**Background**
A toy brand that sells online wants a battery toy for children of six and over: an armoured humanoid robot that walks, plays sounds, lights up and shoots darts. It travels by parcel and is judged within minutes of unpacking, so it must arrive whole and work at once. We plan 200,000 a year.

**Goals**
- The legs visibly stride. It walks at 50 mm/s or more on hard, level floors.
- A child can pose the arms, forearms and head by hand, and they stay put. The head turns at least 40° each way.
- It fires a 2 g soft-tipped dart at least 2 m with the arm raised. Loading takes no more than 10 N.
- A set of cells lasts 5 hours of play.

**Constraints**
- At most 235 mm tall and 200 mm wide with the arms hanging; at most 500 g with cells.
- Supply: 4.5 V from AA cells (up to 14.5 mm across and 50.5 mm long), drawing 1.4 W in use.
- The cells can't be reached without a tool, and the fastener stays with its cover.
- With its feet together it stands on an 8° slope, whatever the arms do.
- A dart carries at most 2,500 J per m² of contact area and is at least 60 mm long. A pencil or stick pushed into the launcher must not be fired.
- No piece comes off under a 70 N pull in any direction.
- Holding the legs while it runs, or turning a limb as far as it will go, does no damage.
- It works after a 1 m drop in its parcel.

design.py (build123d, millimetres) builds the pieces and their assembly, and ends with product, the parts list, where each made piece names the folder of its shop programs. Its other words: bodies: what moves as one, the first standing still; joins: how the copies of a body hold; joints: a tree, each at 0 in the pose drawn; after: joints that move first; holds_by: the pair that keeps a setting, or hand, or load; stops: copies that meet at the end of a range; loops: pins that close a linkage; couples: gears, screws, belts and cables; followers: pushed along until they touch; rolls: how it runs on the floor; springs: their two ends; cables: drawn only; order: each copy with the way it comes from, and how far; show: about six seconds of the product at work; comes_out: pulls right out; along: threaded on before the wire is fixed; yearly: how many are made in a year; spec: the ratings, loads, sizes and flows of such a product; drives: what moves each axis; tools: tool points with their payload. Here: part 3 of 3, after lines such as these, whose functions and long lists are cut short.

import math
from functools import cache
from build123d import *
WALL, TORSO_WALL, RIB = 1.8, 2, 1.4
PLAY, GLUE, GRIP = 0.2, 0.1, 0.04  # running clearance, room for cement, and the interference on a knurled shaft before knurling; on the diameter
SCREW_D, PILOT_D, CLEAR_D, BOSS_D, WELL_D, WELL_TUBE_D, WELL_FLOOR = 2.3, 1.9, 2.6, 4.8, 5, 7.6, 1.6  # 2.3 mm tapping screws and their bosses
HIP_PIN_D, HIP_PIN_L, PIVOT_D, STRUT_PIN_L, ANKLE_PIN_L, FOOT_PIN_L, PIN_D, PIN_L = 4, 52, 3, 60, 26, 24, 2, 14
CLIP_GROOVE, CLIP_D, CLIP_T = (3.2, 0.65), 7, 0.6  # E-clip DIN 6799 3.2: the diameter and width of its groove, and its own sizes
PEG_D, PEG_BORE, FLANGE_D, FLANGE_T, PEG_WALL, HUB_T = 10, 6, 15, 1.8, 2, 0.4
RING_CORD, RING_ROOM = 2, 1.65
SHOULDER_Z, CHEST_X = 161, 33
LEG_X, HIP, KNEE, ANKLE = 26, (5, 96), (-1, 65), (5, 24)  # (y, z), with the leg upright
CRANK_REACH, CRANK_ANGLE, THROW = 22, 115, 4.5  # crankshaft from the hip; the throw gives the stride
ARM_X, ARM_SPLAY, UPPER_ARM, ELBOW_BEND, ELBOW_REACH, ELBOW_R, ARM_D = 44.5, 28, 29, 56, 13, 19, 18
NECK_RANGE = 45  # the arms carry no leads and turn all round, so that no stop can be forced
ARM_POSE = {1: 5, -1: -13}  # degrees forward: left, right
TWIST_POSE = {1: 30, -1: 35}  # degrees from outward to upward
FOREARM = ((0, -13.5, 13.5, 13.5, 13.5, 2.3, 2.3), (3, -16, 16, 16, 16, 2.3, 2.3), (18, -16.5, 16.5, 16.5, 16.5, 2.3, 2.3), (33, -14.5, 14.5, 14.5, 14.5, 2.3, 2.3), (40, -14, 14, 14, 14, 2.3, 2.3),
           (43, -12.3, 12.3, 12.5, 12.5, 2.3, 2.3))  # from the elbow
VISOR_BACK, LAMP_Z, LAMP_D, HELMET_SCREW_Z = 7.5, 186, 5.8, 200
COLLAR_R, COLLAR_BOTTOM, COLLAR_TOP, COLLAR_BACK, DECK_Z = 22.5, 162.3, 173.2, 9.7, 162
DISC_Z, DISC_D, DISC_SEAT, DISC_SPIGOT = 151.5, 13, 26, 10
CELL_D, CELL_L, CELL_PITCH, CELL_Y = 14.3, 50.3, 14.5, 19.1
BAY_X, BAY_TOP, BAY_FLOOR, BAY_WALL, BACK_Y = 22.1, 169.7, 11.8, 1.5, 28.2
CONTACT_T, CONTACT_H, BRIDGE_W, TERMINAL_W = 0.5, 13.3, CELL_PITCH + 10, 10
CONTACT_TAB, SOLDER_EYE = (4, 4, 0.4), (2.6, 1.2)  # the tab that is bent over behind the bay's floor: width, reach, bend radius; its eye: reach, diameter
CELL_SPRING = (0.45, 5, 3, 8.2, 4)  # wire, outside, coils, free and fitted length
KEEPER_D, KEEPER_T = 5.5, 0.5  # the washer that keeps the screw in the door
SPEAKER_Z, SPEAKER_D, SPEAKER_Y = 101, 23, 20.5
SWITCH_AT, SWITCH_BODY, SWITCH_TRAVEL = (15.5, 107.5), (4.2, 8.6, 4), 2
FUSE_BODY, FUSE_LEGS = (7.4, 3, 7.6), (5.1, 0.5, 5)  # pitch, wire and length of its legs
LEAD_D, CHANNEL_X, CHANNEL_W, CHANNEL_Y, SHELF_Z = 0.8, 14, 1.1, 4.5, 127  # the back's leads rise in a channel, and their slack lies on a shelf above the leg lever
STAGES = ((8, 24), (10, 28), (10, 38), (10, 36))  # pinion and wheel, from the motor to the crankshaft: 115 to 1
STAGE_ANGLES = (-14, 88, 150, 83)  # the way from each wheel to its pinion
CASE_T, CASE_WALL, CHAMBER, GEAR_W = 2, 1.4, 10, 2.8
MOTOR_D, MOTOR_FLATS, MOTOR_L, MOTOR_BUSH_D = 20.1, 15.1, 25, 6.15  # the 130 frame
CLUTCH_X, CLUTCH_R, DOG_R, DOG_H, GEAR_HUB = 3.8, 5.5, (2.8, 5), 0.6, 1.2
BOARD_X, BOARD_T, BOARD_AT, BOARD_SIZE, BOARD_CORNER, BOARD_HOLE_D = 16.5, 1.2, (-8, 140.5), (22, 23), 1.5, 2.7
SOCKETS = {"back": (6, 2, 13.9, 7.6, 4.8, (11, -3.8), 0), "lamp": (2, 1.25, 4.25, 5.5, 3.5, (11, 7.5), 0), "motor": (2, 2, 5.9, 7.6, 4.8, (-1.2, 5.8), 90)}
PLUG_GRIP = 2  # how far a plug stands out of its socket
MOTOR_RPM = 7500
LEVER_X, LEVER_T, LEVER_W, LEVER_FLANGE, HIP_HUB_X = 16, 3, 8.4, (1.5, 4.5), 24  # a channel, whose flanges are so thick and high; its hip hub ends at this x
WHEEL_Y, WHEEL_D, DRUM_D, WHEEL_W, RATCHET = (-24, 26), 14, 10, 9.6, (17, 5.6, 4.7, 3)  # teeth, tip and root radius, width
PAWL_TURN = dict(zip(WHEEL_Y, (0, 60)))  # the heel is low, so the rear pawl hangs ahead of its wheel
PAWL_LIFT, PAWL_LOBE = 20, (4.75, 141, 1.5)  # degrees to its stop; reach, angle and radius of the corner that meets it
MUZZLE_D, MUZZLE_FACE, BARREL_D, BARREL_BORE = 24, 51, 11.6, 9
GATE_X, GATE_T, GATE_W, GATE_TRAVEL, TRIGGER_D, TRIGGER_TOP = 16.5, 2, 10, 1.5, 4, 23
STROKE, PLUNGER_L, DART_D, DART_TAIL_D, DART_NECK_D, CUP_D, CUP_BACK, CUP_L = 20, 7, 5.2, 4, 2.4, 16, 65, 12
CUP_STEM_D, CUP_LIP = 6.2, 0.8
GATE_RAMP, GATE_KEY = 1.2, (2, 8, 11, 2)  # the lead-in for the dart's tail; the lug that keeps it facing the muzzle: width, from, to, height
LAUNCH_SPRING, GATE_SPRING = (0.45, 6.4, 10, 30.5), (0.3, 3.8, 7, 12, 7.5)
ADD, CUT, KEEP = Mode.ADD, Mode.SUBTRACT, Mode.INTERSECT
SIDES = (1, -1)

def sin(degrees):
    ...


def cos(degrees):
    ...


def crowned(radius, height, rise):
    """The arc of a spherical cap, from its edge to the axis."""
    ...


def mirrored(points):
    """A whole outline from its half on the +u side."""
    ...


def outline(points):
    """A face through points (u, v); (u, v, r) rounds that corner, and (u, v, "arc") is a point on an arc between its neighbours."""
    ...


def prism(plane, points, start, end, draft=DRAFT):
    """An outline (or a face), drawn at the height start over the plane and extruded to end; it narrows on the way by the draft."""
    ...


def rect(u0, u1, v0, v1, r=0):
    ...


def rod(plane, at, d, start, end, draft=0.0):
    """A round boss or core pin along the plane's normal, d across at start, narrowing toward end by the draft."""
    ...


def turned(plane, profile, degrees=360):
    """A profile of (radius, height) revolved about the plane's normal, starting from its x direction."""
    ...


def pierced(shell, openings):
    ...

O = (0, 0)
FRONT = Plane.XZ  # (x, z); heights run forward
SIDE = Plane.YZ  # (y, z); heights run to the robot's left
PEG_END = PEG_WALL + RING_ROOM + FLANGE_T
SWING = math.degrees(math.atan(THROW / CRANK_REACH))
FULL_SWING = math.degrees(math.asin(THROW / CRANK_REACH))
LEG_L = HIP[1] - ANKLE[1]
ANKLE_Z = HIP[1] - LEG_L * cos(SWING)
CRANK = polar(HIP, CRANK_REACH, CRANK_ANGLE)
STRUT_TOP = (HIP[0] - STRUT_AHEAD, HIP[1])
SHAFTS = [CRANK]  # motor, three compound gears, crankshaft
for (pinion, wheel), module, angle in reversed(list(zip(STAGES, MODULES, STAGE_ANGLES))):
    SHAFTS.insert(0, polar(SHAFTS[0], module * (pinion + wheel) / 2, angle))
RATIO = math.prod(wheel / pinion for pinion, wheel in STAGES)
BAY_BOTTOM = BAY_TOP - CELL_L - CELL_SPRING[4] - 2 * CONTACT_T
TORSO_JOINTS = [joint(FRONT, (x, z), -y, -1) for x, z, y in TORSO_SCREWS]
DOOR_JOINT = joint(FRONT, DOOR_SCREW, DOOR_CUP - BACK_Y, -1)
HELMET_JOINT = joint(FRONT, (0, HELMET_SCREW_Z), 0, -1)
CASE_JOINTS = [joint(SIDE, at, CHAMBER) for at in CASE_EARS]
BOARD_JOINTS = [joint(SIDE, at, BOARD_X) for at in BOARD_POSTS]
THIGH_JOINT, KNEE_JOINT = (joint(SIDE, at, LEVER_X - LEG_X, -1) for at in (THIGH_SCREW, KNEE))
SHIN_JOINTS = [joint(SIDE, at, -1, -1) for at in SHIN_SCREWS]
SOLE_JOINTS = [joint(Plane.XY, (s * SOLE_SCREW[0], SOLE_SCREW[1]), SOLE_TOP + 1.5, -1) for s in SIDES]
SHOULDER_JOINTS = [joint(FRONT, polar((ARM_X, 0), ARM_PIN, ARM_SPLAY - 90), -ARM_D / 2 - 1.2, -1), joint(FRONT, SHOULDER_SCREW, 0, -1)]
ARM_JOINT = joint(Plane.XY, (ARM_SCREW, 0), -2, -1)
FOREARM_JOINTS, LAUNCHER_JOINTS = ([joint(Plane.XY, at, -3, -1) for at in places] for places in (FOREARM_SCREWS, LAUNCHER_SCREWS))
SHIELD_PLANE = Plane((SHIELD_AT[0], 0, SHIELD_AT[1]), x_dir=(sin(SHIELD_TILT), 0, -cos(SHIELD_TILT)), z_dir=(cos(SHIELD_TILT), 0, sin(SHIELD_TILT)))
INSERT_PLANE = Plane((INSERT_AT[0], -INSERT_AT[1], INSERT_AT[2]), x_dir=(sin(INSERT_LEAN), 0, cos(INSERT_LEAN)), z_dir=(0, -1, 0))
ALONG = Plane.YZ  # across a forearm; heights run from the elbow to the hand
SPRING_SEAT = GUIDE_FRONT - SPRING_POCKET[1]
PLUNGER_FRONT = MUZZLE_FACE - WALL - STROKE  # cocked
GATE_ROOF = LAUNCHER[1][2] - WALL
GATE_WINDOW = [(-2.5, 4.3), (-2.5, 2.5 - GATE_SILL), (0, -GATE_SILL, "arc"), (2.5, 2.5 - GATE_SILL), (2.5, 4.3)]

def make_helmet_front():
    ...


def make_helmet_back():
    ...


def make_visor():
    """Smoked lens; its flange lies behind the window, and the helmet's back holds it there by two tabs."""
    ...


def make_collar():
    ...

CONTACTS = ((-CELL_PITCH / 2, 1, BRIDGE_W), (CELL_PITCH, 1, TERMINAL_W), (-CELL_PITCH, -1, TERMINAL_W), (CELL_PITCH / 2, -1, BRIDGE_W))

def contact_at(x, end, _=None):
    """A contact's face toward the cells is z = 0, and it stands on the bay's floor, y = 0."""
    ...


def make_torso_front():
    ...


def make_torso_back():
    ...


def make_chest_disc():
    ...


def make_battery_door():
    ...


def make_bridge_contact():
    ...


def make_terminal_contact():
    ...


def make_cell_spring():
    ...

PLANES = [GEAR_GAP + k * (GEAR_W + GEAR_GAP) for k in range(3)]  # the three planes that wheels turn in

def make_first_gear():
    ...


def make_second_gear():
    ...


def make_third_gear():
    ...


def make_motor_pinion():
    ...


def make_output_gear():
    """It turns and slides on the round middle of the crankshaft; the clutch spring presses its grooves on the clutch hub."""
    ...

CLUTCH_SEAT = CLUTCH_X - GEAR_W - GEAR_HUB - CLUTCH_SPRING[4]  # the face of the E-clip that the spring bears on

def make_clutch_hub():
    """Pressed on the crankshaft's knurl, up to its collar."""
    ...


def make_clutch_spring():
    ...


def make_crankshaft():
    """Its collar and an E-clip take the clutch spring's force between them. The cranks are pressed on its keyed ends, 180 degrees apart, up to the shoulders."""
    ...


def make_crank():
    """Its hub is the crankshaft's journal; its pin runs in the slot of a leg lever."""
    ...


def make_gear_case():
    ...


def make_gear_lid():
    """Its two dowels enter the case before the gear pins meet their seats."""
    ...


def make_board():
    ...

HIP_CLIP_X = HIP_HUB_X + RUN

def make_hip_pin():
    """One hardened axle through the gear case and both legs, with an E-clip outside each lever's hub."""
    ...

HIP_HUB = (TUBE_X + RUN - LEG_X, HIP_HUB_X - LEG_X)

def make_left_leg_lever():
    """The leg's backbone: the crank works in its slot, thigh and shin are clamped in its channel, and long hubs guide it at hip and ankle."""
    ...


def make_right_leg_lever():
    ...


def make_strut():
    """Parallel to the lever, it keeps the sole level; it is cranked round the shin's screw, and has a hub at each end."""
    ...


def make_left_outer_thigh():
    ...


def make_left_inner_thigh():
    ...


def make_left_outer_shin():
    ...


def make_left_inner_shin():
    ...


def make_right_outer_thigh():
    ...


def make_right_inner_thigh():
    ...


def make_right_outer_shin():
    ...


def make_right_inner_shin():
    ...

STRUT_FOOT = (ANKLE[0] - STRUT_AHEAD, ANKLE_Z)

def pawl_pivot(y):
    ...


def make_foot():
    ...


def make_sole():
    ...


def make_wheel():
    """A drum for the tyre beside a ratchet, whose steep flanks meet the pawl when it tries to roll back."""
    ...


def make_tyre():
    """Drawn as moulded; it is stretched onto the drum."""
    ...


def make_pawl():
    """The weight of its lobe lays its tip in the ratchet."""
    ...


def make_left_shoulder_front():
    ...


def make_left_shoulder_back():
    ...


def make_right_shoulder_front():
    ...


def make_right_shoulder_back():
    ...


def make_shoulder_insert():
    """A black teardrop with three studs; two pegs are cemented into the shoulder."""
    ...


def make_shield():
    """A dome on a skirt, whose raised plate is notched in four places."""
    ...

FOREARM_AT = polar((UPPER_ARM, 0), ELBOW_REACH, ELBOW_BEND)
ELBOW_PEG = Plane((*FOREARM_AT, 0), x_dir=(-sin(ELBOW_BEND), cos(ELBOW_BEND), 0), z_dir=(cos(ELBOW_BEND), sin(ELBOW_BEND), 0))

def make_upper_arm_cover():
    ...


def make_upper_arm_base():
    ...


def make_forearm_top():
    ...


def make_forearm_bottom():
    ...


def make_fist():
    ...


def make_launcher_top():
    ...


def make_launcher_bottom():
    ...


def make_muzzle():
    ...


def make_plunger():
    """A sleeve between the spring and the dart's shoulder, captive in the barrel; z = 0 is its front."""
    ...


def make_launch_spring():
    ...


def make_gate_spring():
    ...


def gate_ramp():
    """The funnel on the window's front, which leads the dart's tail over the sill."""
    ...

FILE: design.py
@cache
def make_release_gate():
    """The peg on top and the plate under it, whose window's sill lies in the dart's groove; y is up. Put in backwards, its lug meets the barb's rib, and the launcher won't shut."""
    half, seat, roof = GATE_W / 2, GATE_SPRING[4] - GATE_ROOF - 0.08, GATE_ROOF - 0.08
    legs = GATE_TRAVEL - roof
    key_w, key_from, key_to, key_h = GATE_KEY
    with BuildPart() as part:
        with BuildSketch():
            add(outline(mirrored([(half, roof), (half, legs), (2.4, legs), (2.4, seat), (1.1, seat), (1, seat - 1.5)])))
            add(outline(GATE_WINDOW), mode=CUT)
        extrude(amount=GATE_T / 2, both=True)
        add(gate_ramp(), mode=CUT)
        add(prism(Plane.XY, rect(-key_w / 2, key_w / 2, key_from, key_to), GATE_T / 2, GATE_T / 2 + key_h))
        add(turned(Plane.XZ.reverse(), [(0, roof - 1), (1, roof - 1), (1, roof), (TRIGGER_D / 2, roof), (TRIGGER_D / 2, TRIGGER_TOP, 1.2), (0, TRIGGER_TOP)]))
    return part.part


@cache
def make_dart_shaft():
    """Barb, groove and thin tail, then the fluted shaft."""
    tail, neck, r, barb = DART_TAIL_D / 2, DART_NECK_D / 2, DART_D / 2, GATE_X - GATE_T / 2
    with BuildPart() as part:
        add(turned(Plane.XY, [(0, barb - 5.8), (0.8, barb - 5.8), (tail, barb - 2.6), (tail, barb), (neck, barb), (neck, barb + GATE_T + 0.4), (tail, barb + GATE_T + 2.4), (tail, PLUNGER_FRONT), (r, PLUNGER_FRONT),
                              (r, CUP_BACK), (1.2, CUP_BACK), (1.2, CUP_BACK + 2.5), (1.7, CUP_BACK + 2.5), (1.1, CUP_BACK + 5), (0, CUP_BACK + 5)]))
        add([prism(FRONT, rect(-0.55, 0.55, PLUNGER_FRONT + 2, CUP_BACK - 2), s * 1.4, s * 3, -3) for s in SIDES], mode=CUT)
    return part.part


def cup_body():
    r = CUP_D / 2
    return turned(Plane.XY, [(0, 0), (CUP_STEM_D / 2, 0), (CUP_STEM_D / 2, 1.2), (2.85, 1.8), (2.9, CUP_L - 5, 1), (6, CUP_L - 3, "arc"), (r, CUP_L - CUP_LIP), (r, CUP_L), *crowned(r - 0.6, CUP_L, -3)])


@cache
def make_dart_cup():
    """Soft suction cup, moulded over the shaft's barb; z = 0 is its back."""
    return pierced(cup_body(), [Pos(0, 0, -CUP_BACK) * make_dart_shaft()])


# ---------------------------------------------------------------- bought parts

@cache
def make_screw(length=8):
    with BuildPart() as part:
        add(turned(Plane.XY, [(0, -length), (0.25, -length), (SCREW_D / 2, 1.84 - length), (SCREW_D / 2, 0), (2.2, 0), (2.2, 1.1), (1.45, 1.9), (0, 1.9)]))
        add([prism(Plane.XY, rect(-1.1, 1.1, -0.25, 0.25), 0.9, 2, 0).rotate(Axis.Z, angle) for angle in (0, 90)], mode=CUT)
    return part.part


@cache
def make_pin(d=PIN_D, length=PIN_L):
    with BuildPart() as part:
        Cylinder(d / 2, length, align=(Align.CENTER, Align.CENTER, Align.MIN))
        chamfer(part.edges().filter_by(GeomType.CIRCLE), d / 10)
    return part.part


@cache
def make_clip():
    """An E-clip; its mouth looks along +x."""
    with BuildPart() as part:
        with BuildSketch():
            Circle(CLIP_D / 2)
            Circle(CLIP_GROOVE[0] / 2, mode=CUT)
            add(outline([(0, -1.35), (1.2, -1.35), (CLIP_D / 2, -1.7), (CLIP_D / 2, 1.7), (1.2, 1.35), (0, 1.35)]), mode=CUT)
        extrude(amount=CLIP_T)
    return part.part


def plug_body(name, grip=0.0):
    """What enters a socket: a block with a key along its top."""
    *_, width, depth, height, _, _ = SOCKETS[name]
    half, top = width / 2 - 0.55 + grip / 2, height - 0.8
    return prism(Plane.XY, mirrored([(half, 0.5), (half, top), (width / 5, top), (width / 5, height)]), 0.7 * -depth, 0, 0)


def make_socket(name):
    """It lies on the board, y = 0, and its mouth is z = 0; its pins are left out."""
    *_, width, depth, height, _, _ = SOCKETS[name]
    with BuildPart() as part:
        add(prism(Plane.XY, rect(-width / 2, width / 2, 0, height), -depth, 0, 0))
        add(plug_body(name), mode=CUT)
    return part.part

def make_plug(name):
    *_, width, _, height, _, _ = SOCKETS[name]
    with BuildPart() as part:
        add(plug_body(name, GRIP))
        add(prism(Plane.XY, rect(-width / 2, width / 2, 0.3, height), 0, PLUG_GRIP, 0))
    return part.part


def make_fuse():
    """A radial resettable fuse; one leg ends at the origin, and the other lies ahead of it."""
    (width, thick, height), (pitch, wire, length) = FUSE_BODY, FUSE_LEGS
    with BuildPart() as part:
        add(prism(FRONT, rect((pitch - width) / 2, (pitch + width) / 2, length, length + height, 1), -0.7, thick - 0.7, 0))
        add([prism(Plane.XY, rect(x - wire / 2, x + wire / 2, y - wire / 2, y + wire / 2), 0, length + 1, 0) for x, y in (O, (pitch, -thick / 2))])
    return part.part


def make_keeper():
    with BuildPart() as part:
        with BuildSketch():
            Circle(KEEPER_D / 2)
            Circle(SCREW_D / 2, mode=CUT)
        extrude(amount=-KEEPER_T)
    return part.part


def make_friction_ring():
    with BuildPart() as part:
        Torus((PEG_D + RING_CORD) / 2, RING_CORD / 2)
    return part.part


def make_grommet():
    """It sits in the neck's bore and grips the lamp's leads."""
    r, length = PEG_BORE / 2, PEG_END + 2.2
    with BuildPart() as part:
        add(turned(Plane.XY, [(0.85, -1), (r + 1, -1), (r + 1, 0), (r, 0), (r, length), (r + 1, length), (r + 1, length + 1), (0.85, length + 1)]))
    return part.part


def make_cell():
    r = CELL_D / 2
    with BuildPart() as part:
        add(turned(Plane.XY, [(0, 0), (r - 0.4, 0), (r, 0.5), (r, CELL_L - 1.7), (r - 0.4, CELL_L - 1.2), (2.55, CELL_L - 1.2), (2.55, CELL_L), (0, CELL_L)]))
    return part.part


def make_motor():
    """The can of a 130 motor, with its bushes and two solder tags; its face is z = 0."""
    with BuildPart() as part:
        with BuildSketch():
            Circle(MOTOR_D / 2)
            Rectangle(MOTOR_D, MOTOR_FLATS, mode=KEEP)
        extrude(amount=-MOTOR_L)
        add([rod(Plane.XY, O, MOTOR_BUSH_D, 0, 1.6), rod(Plane.XY, O, 10, -MOTOR_L, -MOTOR_L - 2)])
        add([prism(Plane.XY, rect(x - 1, x + 1, 6, 6.4), -MOTOR_L, -MOTOR_L - 2, 0) for x in (-3, 3)])
        add(rod(Plane.XY, O, 2.05, -MOTOR_L - 1, 2), mode=CUT)
    return part.part


def make_motor_shaft():
    with BuildPart() as part:
        add(rod(Plane.XY, O, 2, -MOTOR_L - 0.9, 9.5))
    return part.part


def make_speaker():
    """Its face is z = 0, and its magnet lies behind."""
    r = SPEAKER_D / 2
    with BuildPart() as part:
        add(turned(Plane.XY, [(0, -0.5), (r - 1.5, -0.5), (r - 1.5, 0), (r, 0), (r, -2), (6, -3), (6, -4.8), (0, -4.8)]))
    return part.part


def make_switch():
    width, length, height = SWITCH_BODY
    with BuildPart() as part:
        add(prism(Plane.XY, rect(-width / 2, width / 2, -length / 2, length / 2), -height, 0, 0))
        add([prism(Plane.XY, rect(-0.25, 0.25, y - 0.4, y + 0.4), -height, -height - 3, 0) for y in (-2.5, 0, 2.5)])
        add(prism(Plane.XY, rect(-1.1, 1.1, -1 - SWITCH_TRAVEL / 2, 1 + SWITCH_TRAVEL / 2), -2, 1, 0), mode=CUT)
    return part.part


def make_switch_knob():
    with BuildPart() as part:
        add(prism(Plane.XY, rect(-1, 1, -1, 1), -2, 4, 0))
    return part.part


def make_lamp():
    with BuildPart() as part:
        add(turned(Plane.XY, [(0, 0), (LAMP_D / 2, 0), (LAMP_D / 2, 1), (2.5, 1), *crowned(2.5, 6.1, 2.5)]))
        add(prism(Plane.XY, rect(-1.5, 1.5, -0.25, 0.25), 0, -4, 0))
    return part.part


# ---------------------------------------------------------------- where the pieces stand; s is 1 on the robot's left, -1 on its right

def facing(origin, z_dir, x_dir=None):
    return Plane(origin, x_dir=x_dir, z_dir=z_dir).location


def turned_about(centre, degrees):
    """Swung forward about an axis along x."""
    return Pos(0, *centre) * Rot(-degrees, 0, 0) * Pos(0, -centre[0], -centre[1])


def on_shaft(centre, x=0.0, degrees=0.0):
    return SIDE.location * Pos(*centre, x) * Rot(0, 0, degrees)


def screw_at(at, frame=Location(), floor=WELL_FLOOR, s=1):
    """The screw of a joint; s = -1 takes the mirrored joint of the right side."""
    (x, y, z), (u, v, w) = at.origin + at.z_dir * floor, at.z_dir
    return frame * facing((s * x, y, z), (s * u, v, w))


def handed(plane, s):
    return facing(*((s * v.X, v.Y, v.Z) for v in (plane.origin, plane.z_dir, plane.x_dir)))


ARM = {s: Pos(0, 0, SHOULDER_Z) * Rot(-ARM_POSE[s], 0, 0) for s in SIDES}
UPPER = {s: ARM[s] * facing((s * ARM_X, 0, 0), (-cos(ARM_SPLAY), 0, -s * sin(ARM_SPLAY)), (s * sin(ARM_SPLAY), 0, -cos(ARM_SPLAY))) for s in SIDES}
FORE = {s: UPPER[s] * facing((*FOREARM_AT, 0), ELBOW_PEG.x_dir * sin(TWIST_POSE[s]) - Vector(0, 0, s * cos(TWIST_POSE[s])), ELBOW_PEG.z_dir) for s in SIDES}
BORE = FORE[-1] * ALONG.location  # z along the barrel, y toward the release peg
LEG = {s: turned_about(HIP, s * SWING) * Pos(s * LEG_X, 0, 0) for s in SIDES}
STRUT = {s: turned_about(STRUT_TOP, s * SWING) * on_shaft(O, s * LEG_X) for s in SIDES}
SHOE = {s: Pos(s * LEG_X, -s * LEG_L * sin(SWING), 0) for s in SIDES}
WHEELS = [(s, y) for s in SIDES for y in WHEEL_Y]
RING_AT = PEG_WALL + RING_ROOM / 2
CRANK_TURN = CRANK_ANGLE - 90  # the left crank pin lies behind its shaft
PHASES = [CRANK_TURN]  # each pinion has a tooth in a gap of its wheel
for (pinion, wheel), angle in reversed(list(zip(STAGES, STAGE_ANGLES))):
    PHASES.insert(0, (angle + 180 - (180 - wheel * (angle - PHASES[0])) / pinion) % 360)
CRANKSHAFT = on_shaft(CRANK, 0, CRANK_TURN)
CELLS = ((-CELL_PITCH, -1), (0, 1), (CELL_PITCH, -1))  # x, and the way the plus pole points
SWITCH = facing((SWITCH_AT[0], BACK_Y - TORSO_WALL, SWITCH_AT[1]), (0, 1, 0), (-1, 0, 0))


def cell_spring_at(x, way):
    return facing((x, CELL_Y, BAY_BOTTOM + CONTACT_T if way > 0 else BAY_TOP - CONTACT_T), (0, 0, way))


BOARD = on_shaft(BOARD_AT, BOARD_X)
MOUTH = {name: BOARD * Pos(*at, BOARD_T) * Rot(0, 0, angle) * SIDE.location for name, (*_, at, angle) in SOCKETS.items()}
FUSE = Pos(-CELL_PITCH, BAY_FLOOR - BAY_WALL - CONTACT_T - FUSE_LEGS[1] / 2, BAY_BOTTOM + 1.5)  # its leg lies on the plus terminal's tab


SCREWS = {  # 2.3 x 8, by what they close
    "helmet": [screw_at(HELMET_JOINT)],
    "torso": [screw_at(at) for at in TORSO_JOINTS],
    "gearbox": [screw_at(at, floor=CASE_T) for at in CASE_JOINTS],
    "forearm": [screw_at(at, FORE[1]) for at in FOREARM_JOINTS],
    "launcher": [screw_at(at, FORE[-1]) for at in LAUNCHER_JOINTS],
    **{("shoulder", s): [screw_at(at, ARM[s], s=s) for at in SHOULDER_JOINTS] for s in SIDES},
    **{("upper arm", s): [screw_at(ARM_JOINT, UPPER[s])] for s in SIDES},
    **{("shin", s): [screw_at(at, LEG[s], s=s) for at in SHIN_JOINTS] for s in SIDES},
    **{("sole", s): [screw_at(at, SHOE[s]) for at in SOLE_JOINTS] for s in SIDES},
    "door": [screw_at(DOOR_JOINT)],
}

if __name__ == "__main__":
    screw, long_screw, short_screw = make_screw(), make_screw(12), make_screw(6)
    pin, ring, cell = make_pin(), make_friction_ring(), make_cell()
    assembly = Compound(children=[
        Location() * make_torso_front(),  # Torso front-1
        Location() * make_torso_back(),  # Torso back-1
        Location() * make_battery_door(),  # Battery door-1
        DOOR_JOINT.location * make_keeper(),  # Retaining washer-1
        FRONT.location * Pos(0, DISC_Z, DISC_SEAT) * make_chest_disc(),  # Chest disc-1
        Location() * make_collar(),  # Collar-1
        Location() * make_helmet_front(),  # Helmet front-1
        Location() * make_helmet_back(),  # Helmet back-1
        Location() * make_visor(),  # Visor-1
        FRONT.location * Pos(0, LAMP_Z, -2) * make_lamp(),  # Lamp-1
        Pos(0, 0, DECK_Z - PEG_END - 0.1) * make_grommet(),  # Cable grommet-1
        *[contact_at(*at) * make_bridge_contact() for at in CONTACTS[::3]],  # Bridge contact
        *[contact_at(*at) * make_terminal_contact() for at in CONTACTS[1:3]],  # Terminal contact
        FUSE * make_fuse(),  # Battery fuse-1
        *[cell_spring_at(*at) * make_cell_spring() for at in CELLS],  # Cell spring
        *[cell_spring_at(*at) * Pos(0, 0, CELL_SPRING[4]) * cell for at in CELLS],  # Cell
        facing((0, SPEAKER_Y, SPEAKER_Z), (0, 1, 0)) * make_speaker(),  # Speaker-1
        SWITCH * make_switch(),  # Switch-1
        SWITCH * Pos(0, -SWITCH_TRAVEL / 2, 0) * make_switch_knob(),  # Switch knob-1
        Location() * make_gear_case(),  # Gear case-1
        Location() * make_gear_lid(),  # Gear lid-1
        BOARD * make_board(),  # Board-1
        MOUTH["back"] * make_socket("back"),  # Back socket-1
        MOUTH["back"] * make_plug("back"),  # Back plug-1
        MOUTH["lamp"] * make_socket("lamp"),  # Lamp socket-1
        MOUTH["lamp"] * make_plug("lamp"),  # Lamp plug-1
        MOUTH["motor"] * make_socket("motor"),  # Motor socket-1
        MOUTH["motor"] * make_plug("motor"),  # Motor plug-1
        on_shaft(SHAFTS[0], -CASE_T) * make_motor(),  # Motor-1
        on_shaft(SHAFTS[0], -CASE_T) * make_motor_shaft(),  # Motor shaft-1
        on_shaft(SHAFTS[0], PLANES[0] - 0.1, PHASES[0]) * make_motor_pinion(),  # Motor pinion-1
        on_shaft(SHAFTS[1], 0, PHASES[1]) * make_first_gear(),  # First gear-1
        on_shaft(SHAFTS[2], 0, PHASES[2]) * make_second_gear(),  # Second gear-1
        on_shaft(SHAFTS[3], 0, PHASES[3]) * make_third_gear(),  # Third gear-1
        *[on_shaft(at, -CASE_T) * pin for at in SHAFTS[1:4]],  # Gear pin
        CRANKSHAFT * make_crankshaft(),  # Crankshaft-1
        CRANKSHAFT * Pos(0, 0, CLUTCH_X) * make_output_gear(),  # Output gear-1
        CRANKSHAFT * Pos(0, 0, CLUTCH_X) * make_clutch_hub(),  # Clutch hub-1
        CRANKSHAFT * Pos(0, 0, CLUTCH_SEAT) * make_clutch_spring(),  # Clutch spring-1
        CRANKSHAFT * Pos(0, 0, CLUTCH_SEAT - CLIP_T) * make_clip(),  # Clutch clip-1
        *[CRANKSHAFT * Rot(0, 90 - 90 * s, 0) * make_crank() for s in SIDES],  # Crank
        LEG[1] * make_left_leg_lever(),  # Left leg lever-1
        LEG[-1] * make_right_leg_lever(),  # Right leg lever-1
        *[STRUT[s] * make_strut() for s in SIDES],  # Strut
        LEG[1] * make_left_outer_thigh(),  # Left outer thigh-1
        LEG[1] * make_left_inner_thigh(),  # Left inner thigh-1
        LEG[1] * make_left_outer_shin(),  # Left outer shin-1
        LEG[1] * make_left_inner_shin(),  # Left inner shin-1
        LEG[-1] * make_right_outer_thigh(),  # Right outer thigh-1
        LEG[-1] * make_right_inner_thigh(),  # Right inner thigh-1
        LEG[-1] * make_right_outer_shin(),  # Right outer shin-1
        LEG[-1] * make_right_inner_shin(),  # Right inner shin-1
        on_shaft(HIP) * make_hip_pin(),  # Hip pin-1
        *[facing((s * HIP_CLIP_X, *HIP), (s, 0, 0), (0, 0, -1)) * make_clip() for s in SIDES],  # Hip clip
        on_shaft(STRUT_TOP, -STRUT_PIN_L / 2) * make_pin(PIVOT_D, STRUT_PIN_L),  # Strut pin-1
        *[SHOE[s] * on_shaft((ANKLE[0], ANKLE_Z), -ANKLE_PIN_L / 2) * make_pin(PIVOT_D, ANKLE_PIN_L) for s in SIDES],  # Ankle pin
        *[SHOE[s] * on_shaft(STRUT_FOOT, -FOOT_PIN_L / 2) * make_pin(PIVOT_D, FOOT_PIN_L) for s in SIDES],  # Foot pin
        *[SHOE[s] * make_foot() for s in SIDES],  # Foot
        *[SHOE[s] * make_sole() for s in SIDES],  # Sole
        *[SHOE[s] * on_shaft((y, WHEEL_D / 2), 0, PAWL_TURN[y]) * make_wheel() for s, y in WHEELS],  # Wheel
        *[SHOE[s] * on_shaft((y, WHEEL_D / 2), RATCHET[3] + 0.2 - WHEEL_W / 2) * make_tyre() for s, y in WHEELS],  # Tyre
        *[SHOE[s] * on_shaft(pawl_pivot(y), 0, PAWL_TURN[y]) * make_pawl() for s, y in WHEELS],  # Pawl
        *[SHOE[s] * on_shaft((y, WHEEL_D / 2), -PIN_L / 2) * pin for s, y in WHEELS],  # Axle
        ARM[1] * make_left_shoulder_front(),  # Left shoulder front-1
        ARM[1] * make_left_shoulder_back(),  # Left shoulder back-1
        ARM[-1] * make_right_shoulder_front(),  # Right shoulder front-1
        ARM[-1] * make_right_shoulder_back(),  # Right shoulder back-1
        *[ARM[s] * handed(INSERT_PLANE, s) * make_shoulder_insert() for s in SIDES],  # Shoulder insert
        *[ARM[s] * handed(SHIELD_PLANE, s) * make_shield() for s in SIDES],  # Shield
        *[UPPER[s] * make_upper_arm_base() for s in SIDES],  # Upper arm base
        *[UPPER[s] * make_upper_arm_cover() for s in SIDES],  # Upper arm cover
        FORE[1] * make_forearm_top(),  # Forearm top-1
        FORE[1] * make_forearm_bottom(),  # Forearm bottom-1
        FORE[1] * Pos(FOREARM[-1][0], 0, 0) * make_fist(),  # Fist-1
        FORE[-1] * make_launcher_top(),  # Launcher top-1
        FORE[-1] * make_launcher_bottom(),  # Launcher bottom-1
        BORE * make_muzzle(),  # Muzzle-1
        BORE * Pos(0, 0, PLUNGER_FRONT) * make_plunger(),  # Plunger-1
        BORE * Pos(0, 0, SPRING_SEAT) * make_launch_spring(),  # Launch spring-1
        BORE * Pos(0, 0, GATE_X) * make_release_gate(),  # Release gate-1
        FORE[-1] * Pos(GATE_X, 0, -GATE_ROOF) * make_gate_spring(),  # Gate spring-1
        BORE * make_dart_shaft(),  # Dart shaft-1
        BORE * Pos(0, 0, CUP_BACK) * make_dart_cup(),  # Dart cup-1
        *[on_shaft((0, SHOULDER_Z), s * (CHEST_X - RING_AT)) * ring for s in SIDES],  # Friction ring
        *[FORE[s] * on_shaft(O, RING_AT) * ring for s in SIDES],  # Friction ring
        Pos(0, 0, DECK_Z - RING_AT) * ring,  # Friction ring
        *[place * screw for places in SCREWS.values() for place in places],  # Screw
        *[screw_at(at, LEG[s], s=s) * long_screw for s in SIDES for at in (THIGH_JOINT, KNEE_JOINT)],  # Long screw
        *[screw_at(at, floor=BOARD_T) * short_screw for at in BOARD_JOINTS],  # Short screw
    ])


# ---------------------------------------------------------------- the product

def point(frame, *xyz):
    return list((frame * Pos(*xyz)).position)


def way(frame, *xyz):
    return list((frame * Pos(*xyz)).position - frame.position)


def made(material, finish, *names, **more):
    return {name: {"folder": name.lower().replace(" ", "_"), "material": material, "finish": finish, **more} for name in names}


def copies(count, *names):
    return [f"{name}-{n}" for name in names for n in range(1, count + 1)]


def screws(key):
    keys = list(SCREWS)
    first = sum(len(SCREWS[k]) for k in keys[:keys.index(key)])
    return [f"Screw-{first + k + 1}" for k in range(len(SCREWS[key]))]


def put(names, direction=None, travel=30, **more):
    return {"put": [names] if isinstance(names, str) else names, **({"from": direction, "travel": travel} if direction else {}), **more}


def group(name, *steps):
    return {"group": name, "steps": list(steps)}


def hinge(name, on, moves, at, axis=(1, 0, 0), **more):
    return {"name": name, "type": "hinge", "on": on, "moves": moves, "at": list(at), "axis": list(axis), **more}


def stride(s):
    """The swing that the crank gives, from a pose forward (1) or back (-1)."""
    return [-FULL_SWING - s * SWING, FULL_SWING - s * SWING]


def lead(colour, *points):
    """A 28 AWG lead through points on the torso, or (body, point)."""
    bodies, points = zip(*((p[0], Vector(p[1])) if isinstance(p[0], str) else ("torso", Vector(p)) for p in points))
    ways = [((p - a).normalized() if p != a else Vector()) + ((b - p).normalized() if p != b else Vector()) for a, p, b in zip([points[0], *points], points, [*points[1:], points[-1]])]
    return {"d": LEAD_D, "finish": f"{colour} plastic", "through": [[body, list(p), list(w.normalized())] for body, p, w in zip(bodies, points, ways)]}


def at_plug(name, pin, out=0.0, up=0.0):
    """Where the lead of a pin leaves its plug, or a point so far beyond it and above it."""
    ways, pitch, _, _, height, *_ = SOCKETS[name]
    return point(MOUTH[name], (pin - (ways + 1) / 2) * pitch, height / 2 + up, PLUG_GRIP + out)


HAND, COPY = {1: "left", -1: "right"}, {1: 1, -1: 2}
LEFT, RIGHT, AHEAD, BEHIND, UP, DOWN = [1, 0, 0], [-1, 0, 0], [0, -1, 0], [0, 1, 0], [0, 0, 1], [0, 0, -1]
FORWARD_SWING = (-1, 0, 0)
WHEEL_NAMES = [f"{HAND[s]} {'front' if y < 0 else 'rear'}" for s, y in WHEELS]
GEARS = (("rotor", "Motor pinion-1"), ("first gear", "First gear-1"), ("second gear", "Second gear-1"), ("third gear", "Third gear-1"), ("crank", "Output gear-1"))
WHITE, BLACK, GREY, NATURAL = "white plastic", "black plastic", "#606165 plastic", "#eeeadf plastic"
MOTOR = "DC motor, 130 frame, 3 to 6 V, 7500 rpm at 4.5 V, 1 W, knurled shaft"
SLIDE_SWITCH = "slide switch SS-12D00, 0.5 A"
PLUGS, SPRUNG = ("Back", "Lamp", "Motor"), ("Bridge contact-1", "Bridge contact-2", "Terminal contact-1")
BARREL = way(BORE, 0, 0, 1)
HIP_AT, ANKLE_AT = ({s: point(LEG[s], s * x, *at) for s in SIDES} for x, at in ((sum(HIP_HUB) / 2, HIP), (0, ANKLE)))
STEP = 4 * LEG_L * sin(SWING)  # a foot's advance in one turn of the crank
OVER_LEVER = {1: [[0, 0, 9], [-1, 6, 35], [-4, 4.5, 13], [0, 4.5, 15], [0, 0, 48]],  # the moves by which a foot is threaded over lever and strut
              -1: [[0, -0.4, 8.5], [0, -8.6, 13.5], [1, -5, 22], [4.3, -3, 12], [-0.3, -1.2, 16], [-0.7, -3.8, 6], [0, 0, 4], [0, -8, 38]]}


def leg_steps(s):
    """A leg is built on its sole, slid onto the two pins without force, and kept there by an E-clip, which goes in from above through the thigh's window."""
    n, side, out, inward = COPY[s], HAND[s].capitalize(), [s, 0, 0], [-s, 0, 0]
    steps = [put(f"Sole-{n}")]
    for k in (2 * n - 1, 2 * n):
        steps += [group(f"wheel {k}", put(f"Wheel-{k}"), put(f"Tyre-{k}", LEFT, 10), put(f"Axle-{k}", LEFT, 15)), put(f"@wheel {k}", UP, 30), put(f"Pawl-{k}", UP, 20)]
    steps += [put(f"{side} leg lever-1", UP), put(f"Ankle pin-{n}", LEFT, 40), put(f"Strut-{n}", AHEAD), put(f"Foot pin-{n}", LEFT, 40), put(f"Foot-{n}", path=OVER_LEVER[s]), put(screws(("sole", s)), DOWN, 15),
              put(f"{side} outer shin-1", out, 40), put(f"{side} inner shin-1", inward, 40), put([*screws(("shin", s)), f"Long screw-{2 * n}"], inward),
              put(f"{side} outer thigh-1", out, 40), put(f"{side} inner thigh-1", inward, 40), put(f"Long screw-{2 * n - 1}", inward)]
    return [group(f"{HAND[s]} leg", *steps), put(f"@{HAND[s]} leg", out, 50), put(f"Hip clip-{n}", UP, 15)]


def arm_steps(s):
    n, side, top, under = COPY[s], HAND[s].capitalize(), way(FORE[s], 0, 0, 1), way(FORE[s], 0, 0, -1)
    front, back = way(ARM[s], 0, -1, 0), way(ARM[s], 0, 1, 0)
    steps = [put(f"Upper arm base-{n}"), put(f"Upper arm cover-{n}", way(UPPER[s], 0, 0, -1)), put(screws(("upper arm", s)), way(UPPER[s], 0, 0, -1)), put(f"Friction ring-{2 + n}", way(FORE[s], 1, 0, 0), 10)]
    if s > 0:
        steps += [put("Forearm bottom-1", under), put("Fist-1", top), put("Forearm top-1", top), put(screws("forearm"), under)]
    else:
        rear = way(BORE, 0, 0, -1)
        steps += [put("Launcher bottom-1", under), group("barrel", put("Muzzle-1"), put("Plunger-1", rear), put("Launch spring-1", rear)), put("@barrel", top),
                  put("Gate spring-1", top), put("Release gate-1", top, 40), put("Launcher top-1", top), put(screws("launcher"), under)]
    steps += [put(f"{side} shoulder front-1", front, 45), put(f"{side} shoulder back-1", back, 45), put(screws(("shoulder", s)), back), put(f"Shoulder insert-{n}", front, 15),
              put(f"Shield-{n}", way(ARM[s] * handed(SHIELD_PLANE, s), 0, 0, 1)), put(f"Friction ring-{n}", [-s, 0, 0], 12)]
    return [group(f"{HAND[s]} arm", *steps), put(f"@{HAND[s]} arm", BEHIND, 110)]


def service_loop(pin):
    """A lead of the back's plug: it turns out of the plug and loops over the shelf, so that the back can be laid 60 mm off."""
    k, pitch = pin - 3.5, LEAD_D + 0.05
    x, y, z = at_plug("back", 3.5)
    turn = [at_plug("back", pin), at_plug("back", pin, 2.6, 2.4), at_plug("back", pin, 0, 4.9)]
    return [*turn, (25, -5, z + k * pitch), (25.3, -12.5 + k * pitch, 142), (26.5, -6, 148 - k * pitch), (27.5, 4, 146 - k * pitch), (23.5, 9.6, 143.5 - k * pitch), (19, 9.6, 143.5 - k * pitch)]


def down_channel(pin):
    """On from the loop, down the channel, and back under the bay."""
    k = (pin - 4) * (LEAD_D + 0.02)
    return [*service_loop(pin), (15.2, 8.6 + k / 2, 139.5 - k), (CHANNEL_X, 8 + k, SHELF_Z + 4), (CHANNEL_X, 8 + k, SHELF_Z), (CHANNEL_X, 8 + k, BAY_BOTTOM + 2), (CHANNEL_X, 8 + k, BAY_BOTTOM - 1.5),
            (CHANNEL_X, 12.2, 109.7 + k)]


def leads():
    (my, mz), (sx, sz), tag_x, pin_y = SHAFTS[0], SWITCH_AT, -CASE_T - MOTOR_L - 1, BACK_Y - TORSO_WALL - SWITCH_BODY[2] - 3
    minus = point(contact_at(*CONTACTS[1]), 0, -BAY_WALL - CONTACT_T, -SOLDER_EYE[0])
    plus = point(FUSE, FUSE_LEGS[0], -FUSE_BODY[1] / 2, 0)
    out = [lead("black", *service_loop(1), (14.5, 9.3, 150), (13.5, 8.5, 156), (14.3, 7.3, 163), minus),
           lead("red", *down_channel(2), (10, 14.3, 109), (0, 13.3, 110), (-7, 11, 110.5), (plus[0], plus[1], 113.5), plus),
           *(lead("green", *down_channel(pin), (sx, pin_y - 2.5, sz + 2.5 * (pin - 5)), (sx, pin_y, sz + 2.5 * (pin - 5))) for pin in (5, 6))]
    for pin, colour in ((1, "red"), (2, "blue")):
        k = 2 * pin - 3
        out += [lead(colour, at_plug("motor", pin), at_plug("motor", pin, 2.4, -0.2), at_plug("motor", pin, 4.6, -3), (12, -6 - k / 2, 153.6), (4, -4.5 - k / 2, 153.4), (-9, -4.5 - k / 2, 153.4), (-20, my - k, 152),
                     (tag_x + 1.5, my - 3 * k, 152), (tag_x, my - 3 * k, mz + 6.4))]
        out += [lead("white", *down_channel(2 + pin), (12, 15.8, 108.6 + k / 2), (6.5 + k, SPEAKER_Y - 3, SPEAKER_Z + 4.5 + k))]
        out += [lead("yellow", at_plug("lamp", pin), at_plug("lamp", pin, 2.6, -2.4), (12, 5, 151 + k / 2), (4, 0.42 * k, 152.8), *(("head", (0, 0.42 * k, z)) for z in (155, 157, 165, 168)),
                     ("head", (k, 4, 179)), ("head", (k, 6, LAMP_Z)))]
    return out


product = {
    "name": "Walking toy robot with dart launcher",
    "yearly": 200000,
    "pieces": {
        **made("ABS", WHITE, "Torso front", "Torso back", "Battery door", "Helmet front", "Helmet back", "Shield", "Forearm top", "Forearm bottom", "Launcher top", "Launcher bottom", "Foot", "Sole",
               *(f"{side} {piece}" for side in ("Left", "Right") for piece in ("shoulder front", "shoulder back", "outer thigh", "inner thigh", "outer shin", "inner shin"))),
        **made("ABS", BLACK, "Chest disc", "Shoulder insert", "Fist", "Muzzle"),
        **made("PA6", BLACK, "Gear case", "Gear lid"),
        **made("ABS", GREY, "Collar", "Upper arm base", "Upper arm cover"),
        **made("PC", "#15151a plastic", "Visor"),
        **made("acetal (POM)", NATURAL, "Motor pinion", "Second gear", "Output gear", "Crank", "Strut", "Wheel", "Plunger", "Release gate"),
        **made("PA6", NATURAL, "First gear", "Third gear", "Clutch hub", "Pawl"),
        **made("PA6-GF30", WHITE, "Left leg lever", "Right leg lever"),
        **made("rubber NR", "black rubber", "Tyre"),
        **made("PP", GREY, "Dart shaft"),
        **made("TPE", "#ff5a1e plastic", "Dart cup"),
        **made("bolt steel 23MnB4", "nickel", "Hip pin"),
        **made("bolt steel 23MnB4", "steel", "Crankshaft"),
        **made("brass C260", "nickel", "Bridge contact", "Terminal contact", set=True),
        **made("spring steel", "steel", "Clutch spring", "Launch spring", "Gate spring"),
        **made("spring steel", "nickel", "Cell spring"),
        **made("FR4", "green", "Board"),
        "Screw": {"bought": "TAPPING 2.3x8"},
        "Long screw": {"bought": "TAPPING 2.3x12"},
        "Short screw": {"bought": "TAPPING 2.3x6"},
        "Gear pin": {"bought": "ISO2338 2x14"},
        "Axle": {"bought": "ISO2338 2x14"},
        "Strut pin": {"bought": "ISO2338 3x60"},
        "Ankle pin": {"bought": "ISO2338 3x26"},
        "Foot pin": {"bought": "ISO2338 3x24"},
        "Hip clip": {"bought": "DIN6799 3.2"},
        "Clutch clip": {"bought": "DIN6799 3.2"},
        "Battery fuse": {"bought": "resettable fuse, radial, holds 0.9 A, trips at 1.8 A", "finish": "#d8a93c plastic", "grams": 0.3},
        **{f"{name} {piece}": {"bought": f"{series}, {kind}", "material": "PA6", "finish": NATURAL, "grams": grams}
           for name, series, grams in (("Back", "JST PH, 6 ways, 2 A", 0.4), ("Lamp", "Molex PicoBlade, 2 ways, 1 A", 0.1), ("Motor", "JST PH, 2 ways, 2 A", 0.15))
           for piece, kind in (("socket", "side-entry socket"), ("plug", "keyed plug"))},
        "Friction ring": {"bought": "ORING 10x2"},
        "Retaining washer": {"bought": "retaining washer for a 2.3 mm screw, 5.5 x 0.5", "material": "PA6", "finish": NATURAL, "grams": 0.01},
        "Cell": {"bought": "CELL AA", "grams": 23},
        "Lamp": {"bought": "LED 5"},
        "Cable grommet": {"bought": "cable grommet for a 6 mm hole", "material": "rubber", "finish": "black rubber", "grams": 0.3},
        "Motor": {"bought": MOTOR, "material": "steel", "finish": "zinc steel", "grams": 16},
        "Motor shaft": {"bought": MOTOR, "material": "steel", "finish": "steel", "grams": 0.9},
        "Speaker": {"bought": "speaker 23 mm, 32 ohm, 0.25 W", "material": "steel", "finish": BLACK, "grams": 4},
        "Switch": {"bought": SLIDE_SWITCH, "material": "steel", "finish": "nickel", "grams": 0.4},
        "Switch knob": {"bought": SLIDE_SWITCH, "material": "PA6", "finish": BLACK, "grams": 0.05},
    },
    "bodies": {
        **{f"{HAND[s]} foot": [*(f"{piece}-{n}" for piece in ("Sole", "Foot", "Ankle pin", "Foot pin")), *screws(("sole", s)), f"Axle-{2 * n - 1}", f"Axle-{2 * n}"] for s, n in COPY.items()},
        "torso": [*copies(1, "Torso front", "Torso back", "Battery door", "Retaining washer", "Chest disc", "Collar", "Speaker", "Switch", "Gear case", "Gear lid", "Board", "Motor"),
                  *copies(1, "Hip pin", "Strut pin", "Battery fuse", *(f"{name} {piece}" for name in PLUGS for piece in ("socket", "plug"))),
                  *copies(2, "Bridge contact", "Terminal contact", "Short screw", "Hip clip"), *copies(3, "Cell spring", "Cell", "Gear pin"), *screws("torso"), *screws("gearbox"), *screws("door")],
        "head": ["Helmet front-1", "Helmet back-1", "Visor-1", "Lamp-1", "Cable grommet-1", "Friction ring-5", *screws("helmet")],
        "switch knob": ["Switch knob-1"],
        "rotor": ["Motor shaft-1", "Motor pinion-1"],
        **{body: [copy] for body, copy in GEARS[1:4]},
        "crank": ["Crankshaft-1", "Output gear-1", "Clutch hub-1", "Clutch spring-1", "Clutch clip-1", "Crank-1", "Crank-2"],
        **{f"{HAND[s]} leg": [f"{HAND[s].capitalize()} leg lever-1", *(f"{HAND[s].capitalize()} {half} {piece}-1" for half in ("outer", "inner") for piece in ("thigh", "shin")), *screws(("shin", s)),
                              f"Long screw-{2 * n - 1}", f"Long screw-{2 * n}"] for s, n in COPY.items()},
        **{f"{HAND[s]} strut": [f"Strut-{n}"] for s, n in COPY.items()},
        **{f"{name} wheel": [f"Wheel-{k}", f"Tyre-{k}"] for k, name in enumerate(WHEEL_NAMES, 1)},
        **{f"{name} pawl": [f"Pawl-{k}"] for k, name in enumerate(WHEEL_NAMES, 1)},
        **{f"{HAND[s]} arm": [*(f"{HAND[s].capitalize()} shoulder {half}-1" for half in ("front", "back")), *(f"{piece}-{n}" for piece in ("Shoulder insert", "Shield", "Upper arm base", "Upper arm cover", "Friction ring")),
                              f"Friction ring-{2 + n}", *screws(("shoulder", s)), *screws(("upper arm", s))] for s, n in COPY.items()},
        "left forearm": ["Forearm top-1", "Forearm bottom-1", "Fist-1", *screws("forearm")],
        "right forearm": ["Launcher top-1", "Launcher bottom-1", "Muzzle-1", "Launch spring-1", "Gate spring-1", *screws("launcher")],
        "gate": ["Release gate-1"],
        "plunger": ["Plunger-1"],
        "dart": ["Dart shaft-1", "Dart cup-1"],
    },

    "joins": [
        ["Chest disc-1", "Torso front-1", "glue"], ["Lamp-1", "Helmet back-1", "glue"], ["Switch-1", "Torso back-1", "glue"], ["Speaker-1", "Torso back-1", "glue"],
        *([f"{kind} contact-{n}", "Torso back-1", "stake"] for kind in ("Bridge", "Terminal") for n in (1, 2)),
        *([f"Cell spring-{n}", contact, "solder"] for n, contact in enumerate(SPRUNG, 1)), ["Battery fuse-1", "Terminal contact-2", "solder"],
        *(join for name in PLUGS for join in ([f"{name} socket-1", "Board-1", "solder"], [f"{name} plug-1", f"{name} socket-1", "press"])),
        ["Motor pinion-1", "Motor shaft-1", "press"], *([copy, "Crankshaft-1", "press"] for copy in ("Clutch hub-1", "Crank-1", "Crank-2")),
        *([f"Tyre-{k}", f"Wheel-{k}", "press"] for k in range(1, 5)),
        *([f"{piece}-{n}", f"{HAND[s].capitalize()} shoulder {half}-1", "glue"] for s, n in COPY.items() for piece, half in (("Shoulder insert", "front"), ("Shield", "front"), ("Shield", "back"))),
        ["Dart cup-1", "Dart shaft-1", "overmould"],
    ],
    "joints": [
        hinge("left ankle", "left foot", "left leg", ANKLE_AT[1], range=stride(-1)),
        hinge("left hip", "left leg", "torso", HIP_AT[1], range=stride(1)),
        hinge("right hip", "torso", "right leg", HIP_AT[-1], FORWARD_SWING, range=stride(-1)),
        hinge("right ankle", "right leg", "right foot", ANKLE_AT[-1], FORWARD_SWING, range=stride(1)),
        *(hinge(f"{HAND[s]} strut", "torso", f"{HAND[s]} strut", (s * LEG_X, *STRUT_TOP), FORWARD_SWING, range=stride(s)) for s in SIDES),
        hinge("crank", "torso", "crank", (0, *CRANK)),
        *(hinge(body, "torso", body, (0, *at)) for (body, _), at in zip(GEARS[:4], SHAFTS)),
        *(entry for name, (s, y) in zip(WHEEL_NAMES, WHEELS) for entry in (
            hinge(f"{name} wheel", f"{HAND[s]} foot", f"{name} wheel", point(SHOE[s], 0, y, WHEEL_D / 2)),
            hinge(f"{name} pawl", f"{HAND[s]} foot", f"{name} pawl", point(SHOE[s], 0, *pawl_pivot(y)), range=[-PAWL_LIFT, 2]))),
        hinge("neck", "torso", "head", (0, 0, DECK_Z), UP, range=[-NECK_RANGE, NECK_RANGE], holds_by=["Friction ring-5", "Torso front-1"]),
        *(hinge(f"{HAND[s]} shoulder", "torso", f"{HAND[s]} arm", (s * CHEST_X, 0, SHOULDER_Z), FORWARD_SWING, holds_by=[f"Friction ring-{n}", "Torso front-1"]) for s, n in COPY.items()),
        *(hinge(f"{HAND[s]} forearm", f"{HAND[s]} arm", f"{HAND[s]} forearm", point(FORE[s], 0, 0, 0), way(FORE[s], 1, 0, 0), holds_by=[f"Friction ring-{2 + n}", "Forearm top-1" if s > 0 else "Launcher top-1"]) for s, n in COPY.items()),
        {"name": "release", "type": "slide", "on": "right forearm", "moves": "gate", "at": point(BORE, 0, 0, GATE_X), "axis": way(BORE, 0, -1, 0), "range": [0, GATE_TRAVEL]},
        # The gate holds the dart, and the dart the plunger; in a shot the two fly forward together and the dart flies on
        {"name": "plunger", "type": "slide", "on": "right forearm", "moves": "plunger", "at": point(BORE, 0, 0, PLUNGER_FRONT), "axis": BARREL, "range": [0, STROKE], "after": {"release": GATE_TRAVEL},
         "holds_by": ["Release gate-1", "Dart shaft-1"]},
        {"name": "dart", "type": "slide", "on": "plunger", "moves": "dart", "at": point(BORE, 0, 0, PLUNGER_FRONT), "axis": BARREL, "range": [0, 60], "after": {"release": GATE_TRAVEL, "plunger": STROKE}, "comes_out": True,
         "holds_by": ["Release gate-1", "Dart shaft-1"]},
        {"name": "switch", "type": "slide", "on": "torso", "moves": "switch knob", "at": point(SWITCH, 0, 0, 0), "axis": UP, "range": [0, SWITCH_TRAVEL], "holds_by": ["Switch-1", "Switch knob-1"]},
    ],
    "stops": [
        *({"joint": "neck", "at": s * NECK_RANGE, "between": ["Helmet back-1", "Torso back-1"]} for s in SIDES),
        *({"joint": f"{name} pawl", "at": -PAWL_LIFT, "between": [f"Pawl-{k}", f"Foot-{(k + 1) // 2}"]} for k, name in enumerate(WHEEL_NAMES, 1)),
        {"joint": "release", "at": 0, "between": ["Release gate-1", "Launcher top-1"]}, {"joint": "release", "at": GATE_TRAVEL, "between": ["Release gate-1", "Launcher bottom-1"]},
        {"joint": "plunger", "at": STROKE, "between": ["Plunger-1", "Muzzle-1"]},
        *({"joint": "switch", "at": end, "between": ["Switch knob-1", "Switch-1"]} for end in (0, SWITCH_TRAVEL)),
    ],
    "loops": [entry for s in SIDES for entry in (
        {"between": [f"{HAND[s]} leg", "crank"], "type": "slot", "at": point(CRANKSHAFT, s * THROW, 0, s * (LEVER_X + LEVER_T / 2)), "axis": LEFT, "along": way(LEG[s], 0, cos(CRANK_ANGLE), sin(CRANK_ANGLE))},
        {"between": [f"{HAND[s]} strut", f"{HAND[s]} foot"], "at": point(SHOE[s], 0, *STRUT_FOOT), "axis": LEFT})],
    "couples": [{"follows": fast, "drive": slow, "ratio": -wheel / pinion, "between": [small, large]} for (fast, small), (slow, large), (pinion, wheel) in reversed(list(zip(GEARS, GEARS[1:], STAGES)))],
    "followers": [{"joint": f"{name} pawl", "between": [f"Pawl-{k}", f"Wheel-{k}"], "toward": 1} for k, name in enumerate(WHEEL_NAMES, 1)],
    "rolls": {"along": AHEAD, "wheels": [[f"{name} wheel", f"Tyre-{k}"] for k, name in enumerate(WHEEL_NAMES, 1)]},
    "springs": [
        {"copy": "Launch spring-1", "from": ["right forearm", point(BORE, 0, 0, SPRING_SEAT)], "to": ["plunger", point(BORE, 0, 0, PLUNGER_FRONT - WALL)]},
        {"copy": "Gate spring-1", "from": ["right forearm", point(BORE, 0, -GATE_ROOF, GATE_X)], "to": ["gate", point(BORE, 0, GATE_SPRING[4] - GATE_ROOF, GATE_X)]},
    ],
    # The motor gives 0.5 mN m as it runs; through 115 to 1 at 65% that is 0.037 N m, and the clutch slips at 0.08.
    "drives": [{"joint": "crank", "by": ["Motor-1", "Motor shaft-1"], "rated": 0.037, "peak": 0.08, "speed": round(MOTOR_RPM * 6 / RATIO)}],
    "tools": [{"on": "Muzzle-1", "at": point(BORE, 0, 0, MUZZLE_FACE), "payload_kg": 0.002}],
    # One rail: 4.5 V from three AA cells; 0.3 A running (motor 0.25), 0.45 A with the legs held, and 1 A at the start (motor 0.9). The battery fuse on the plus terminal guards every lead.
    # The back's plug carries minus (black), plus (red), the speaker (white) and the slide switch (green). The switch is the only stop: it works the gate of Q4 (4 A), which breaks the plus rail behind Q3, the guard against reversed cells.
    # Motor: its own resettable fuse F1 (holds 0.3 A, trips at 0.6), transistor Q1 with diode D1, red and blue leads. Speaker: the voice chip U1, the bridge amplifier U2 and R3.
    # Visor lamp: an output of U1, yellow leads through the neck. The limbs carry no leads.
    "cables": leads(),
    "order": [
        put("Torso front-1"),
        put("Chest disc-1", AHEAD, 10),
        group("walking gear",
              put("Gear case-1"), put(["Gear pin-1", "Gear pin-2", "Gear pin-3"], LEFT), put(["Motor-1", "Motor shaft-1"], RIGHT), put("First gear-1", LEFT), put("Motor pinion-1", LEFT), put("Second gear-1", LEFT),
              group("shaft", put("Crankshaft-1"), put("Clutch hub-1", RIGHT), put("Output gear-1", RIGHT), put("Clutch spring-1", RIGHT), put("Clutch clip-1", way(CRANKSHAFT, -1, 0, 0), 10)),
              put("@shaft", LEFT, 40), put("Third gear-1", LEFT), put("Gear lid-1", LEFT), put(screws("gearbox"), LEFT), put("Crank-2", RIGHT), put("Crank-1", LEFT),
              group("board", put("Board-1"), put([f"{name} socket-1" for name in PLUGS], LEFT, 10)), put("@board", LEFT), put(["Short screw-1", "Short screw-2"], LEFT), put("Motor plug-1", UP, 15),
              put(["Hip pin-1", "Strut pin-1"], LEFT, 60), *leg_steps(1), *leg_steps(-1)),
        put("@walking gear", BEHIND, 90),
        *arm_steps(1), *arm_steps(-1),
        group("head", put("Helmet back-1"), put("Lamp-1", AHEAD), put("Cable grommet-1", AHEAD), group("face", put("Helmet front-1"), put("Visor-1", BEHIND)), put("@face", AHEAD), put(screws("helmet"), BEHIND),
              put("Collar-1", DOWN), put("Friction ring-5", DOWN, 10)),
        put("@head", BEHIND, 60),
        put(["Lamp plug-1", "Back plug-1"], BEHIND, 20),
        group("back", put("Torso back-1"), put("Speaker-1", AHEAD), put(["Switch-1", "Switch knob-1"], AHEAD),
              *(step for n, contact in enumerate(SPRUNG, 1) for step in (
                  group(f"sprung contact {n}", put(contact), put(f"Cell spring-{n}", [0, 0, CELLS[n - 1][1]], 10)), put(f"@sprung contact {n}", BEHIND))),
              put("Terminal contact-2", BEHIND), put("Battery fuse-1", AHEAD, 20)),
        put("@back", BEHIND, 60),
        put(screws("torso"), BEHIND, 35),
        *(put(f"Cell-{n}", BEHIND) for n in (1, 2, 3)),
        put("Retaining washer-1", BEHIND, 10),
        put("Battery door-1", turn={"at": [0, BACK_Y - 1.3, BAY_TOP], "axis": LEFT, "angle": 10}, path=[[0, 2.5 * sin(10), -2.5 * cos(10)], [0, 20, 0]]),
        put(screws("door"), BEHIND),
        group("dart", put("Dart shaft-1"), put("Dart cup-1", BARREL, 10)),
        put("@dart", BARREL, 50, aside={"Release gate-1": way(BORE, 0, -GATE_TRAVEL, 0)}),
    ],
    "show": [
        {"move": {"switch": SWITCH_TRAVEL}, "seconds": 0.3},
        {"light": True, "seconds": 0.3},
        *({"move": {"crank": 180 * k, "roll": STEP * (k // 2)}, "seconds": 30 * RATIO / MOTOR_RPM, "steady": True} for k in range(1, 6)),
        {"move": {"right shoulder": 95, "left shoulder": 40, "neck": -30, "left forearm": 60}, "seconds": 1.2},
        {"move": {"right shoulder": 55, "right forearm": -30, "neck": -15}, "seconds": 0.6},
        {"move": {"release": GATE_TRAVEL}, "seconds": 0.3},
        {"move": {"plunger": STROKE}, "seconds": 0.15},
        {"move": {"dart": 60}, "seconds": 0.4},
        {"move": {"release": 0, "left shoulder": 0, "neck": 0}, "seconds": 0.8},
    ],
    "spec": {
        "size": [None, None, 210],
        "grams": 370,
        "volts": 4.5, "watts": 1.4, "run_hours": 5,
        "work": [{"drive": "crank", "by": "motor", "out": "right hip", "travel": round(2 * FULL_SWING), "rated": 37}],
    },
}
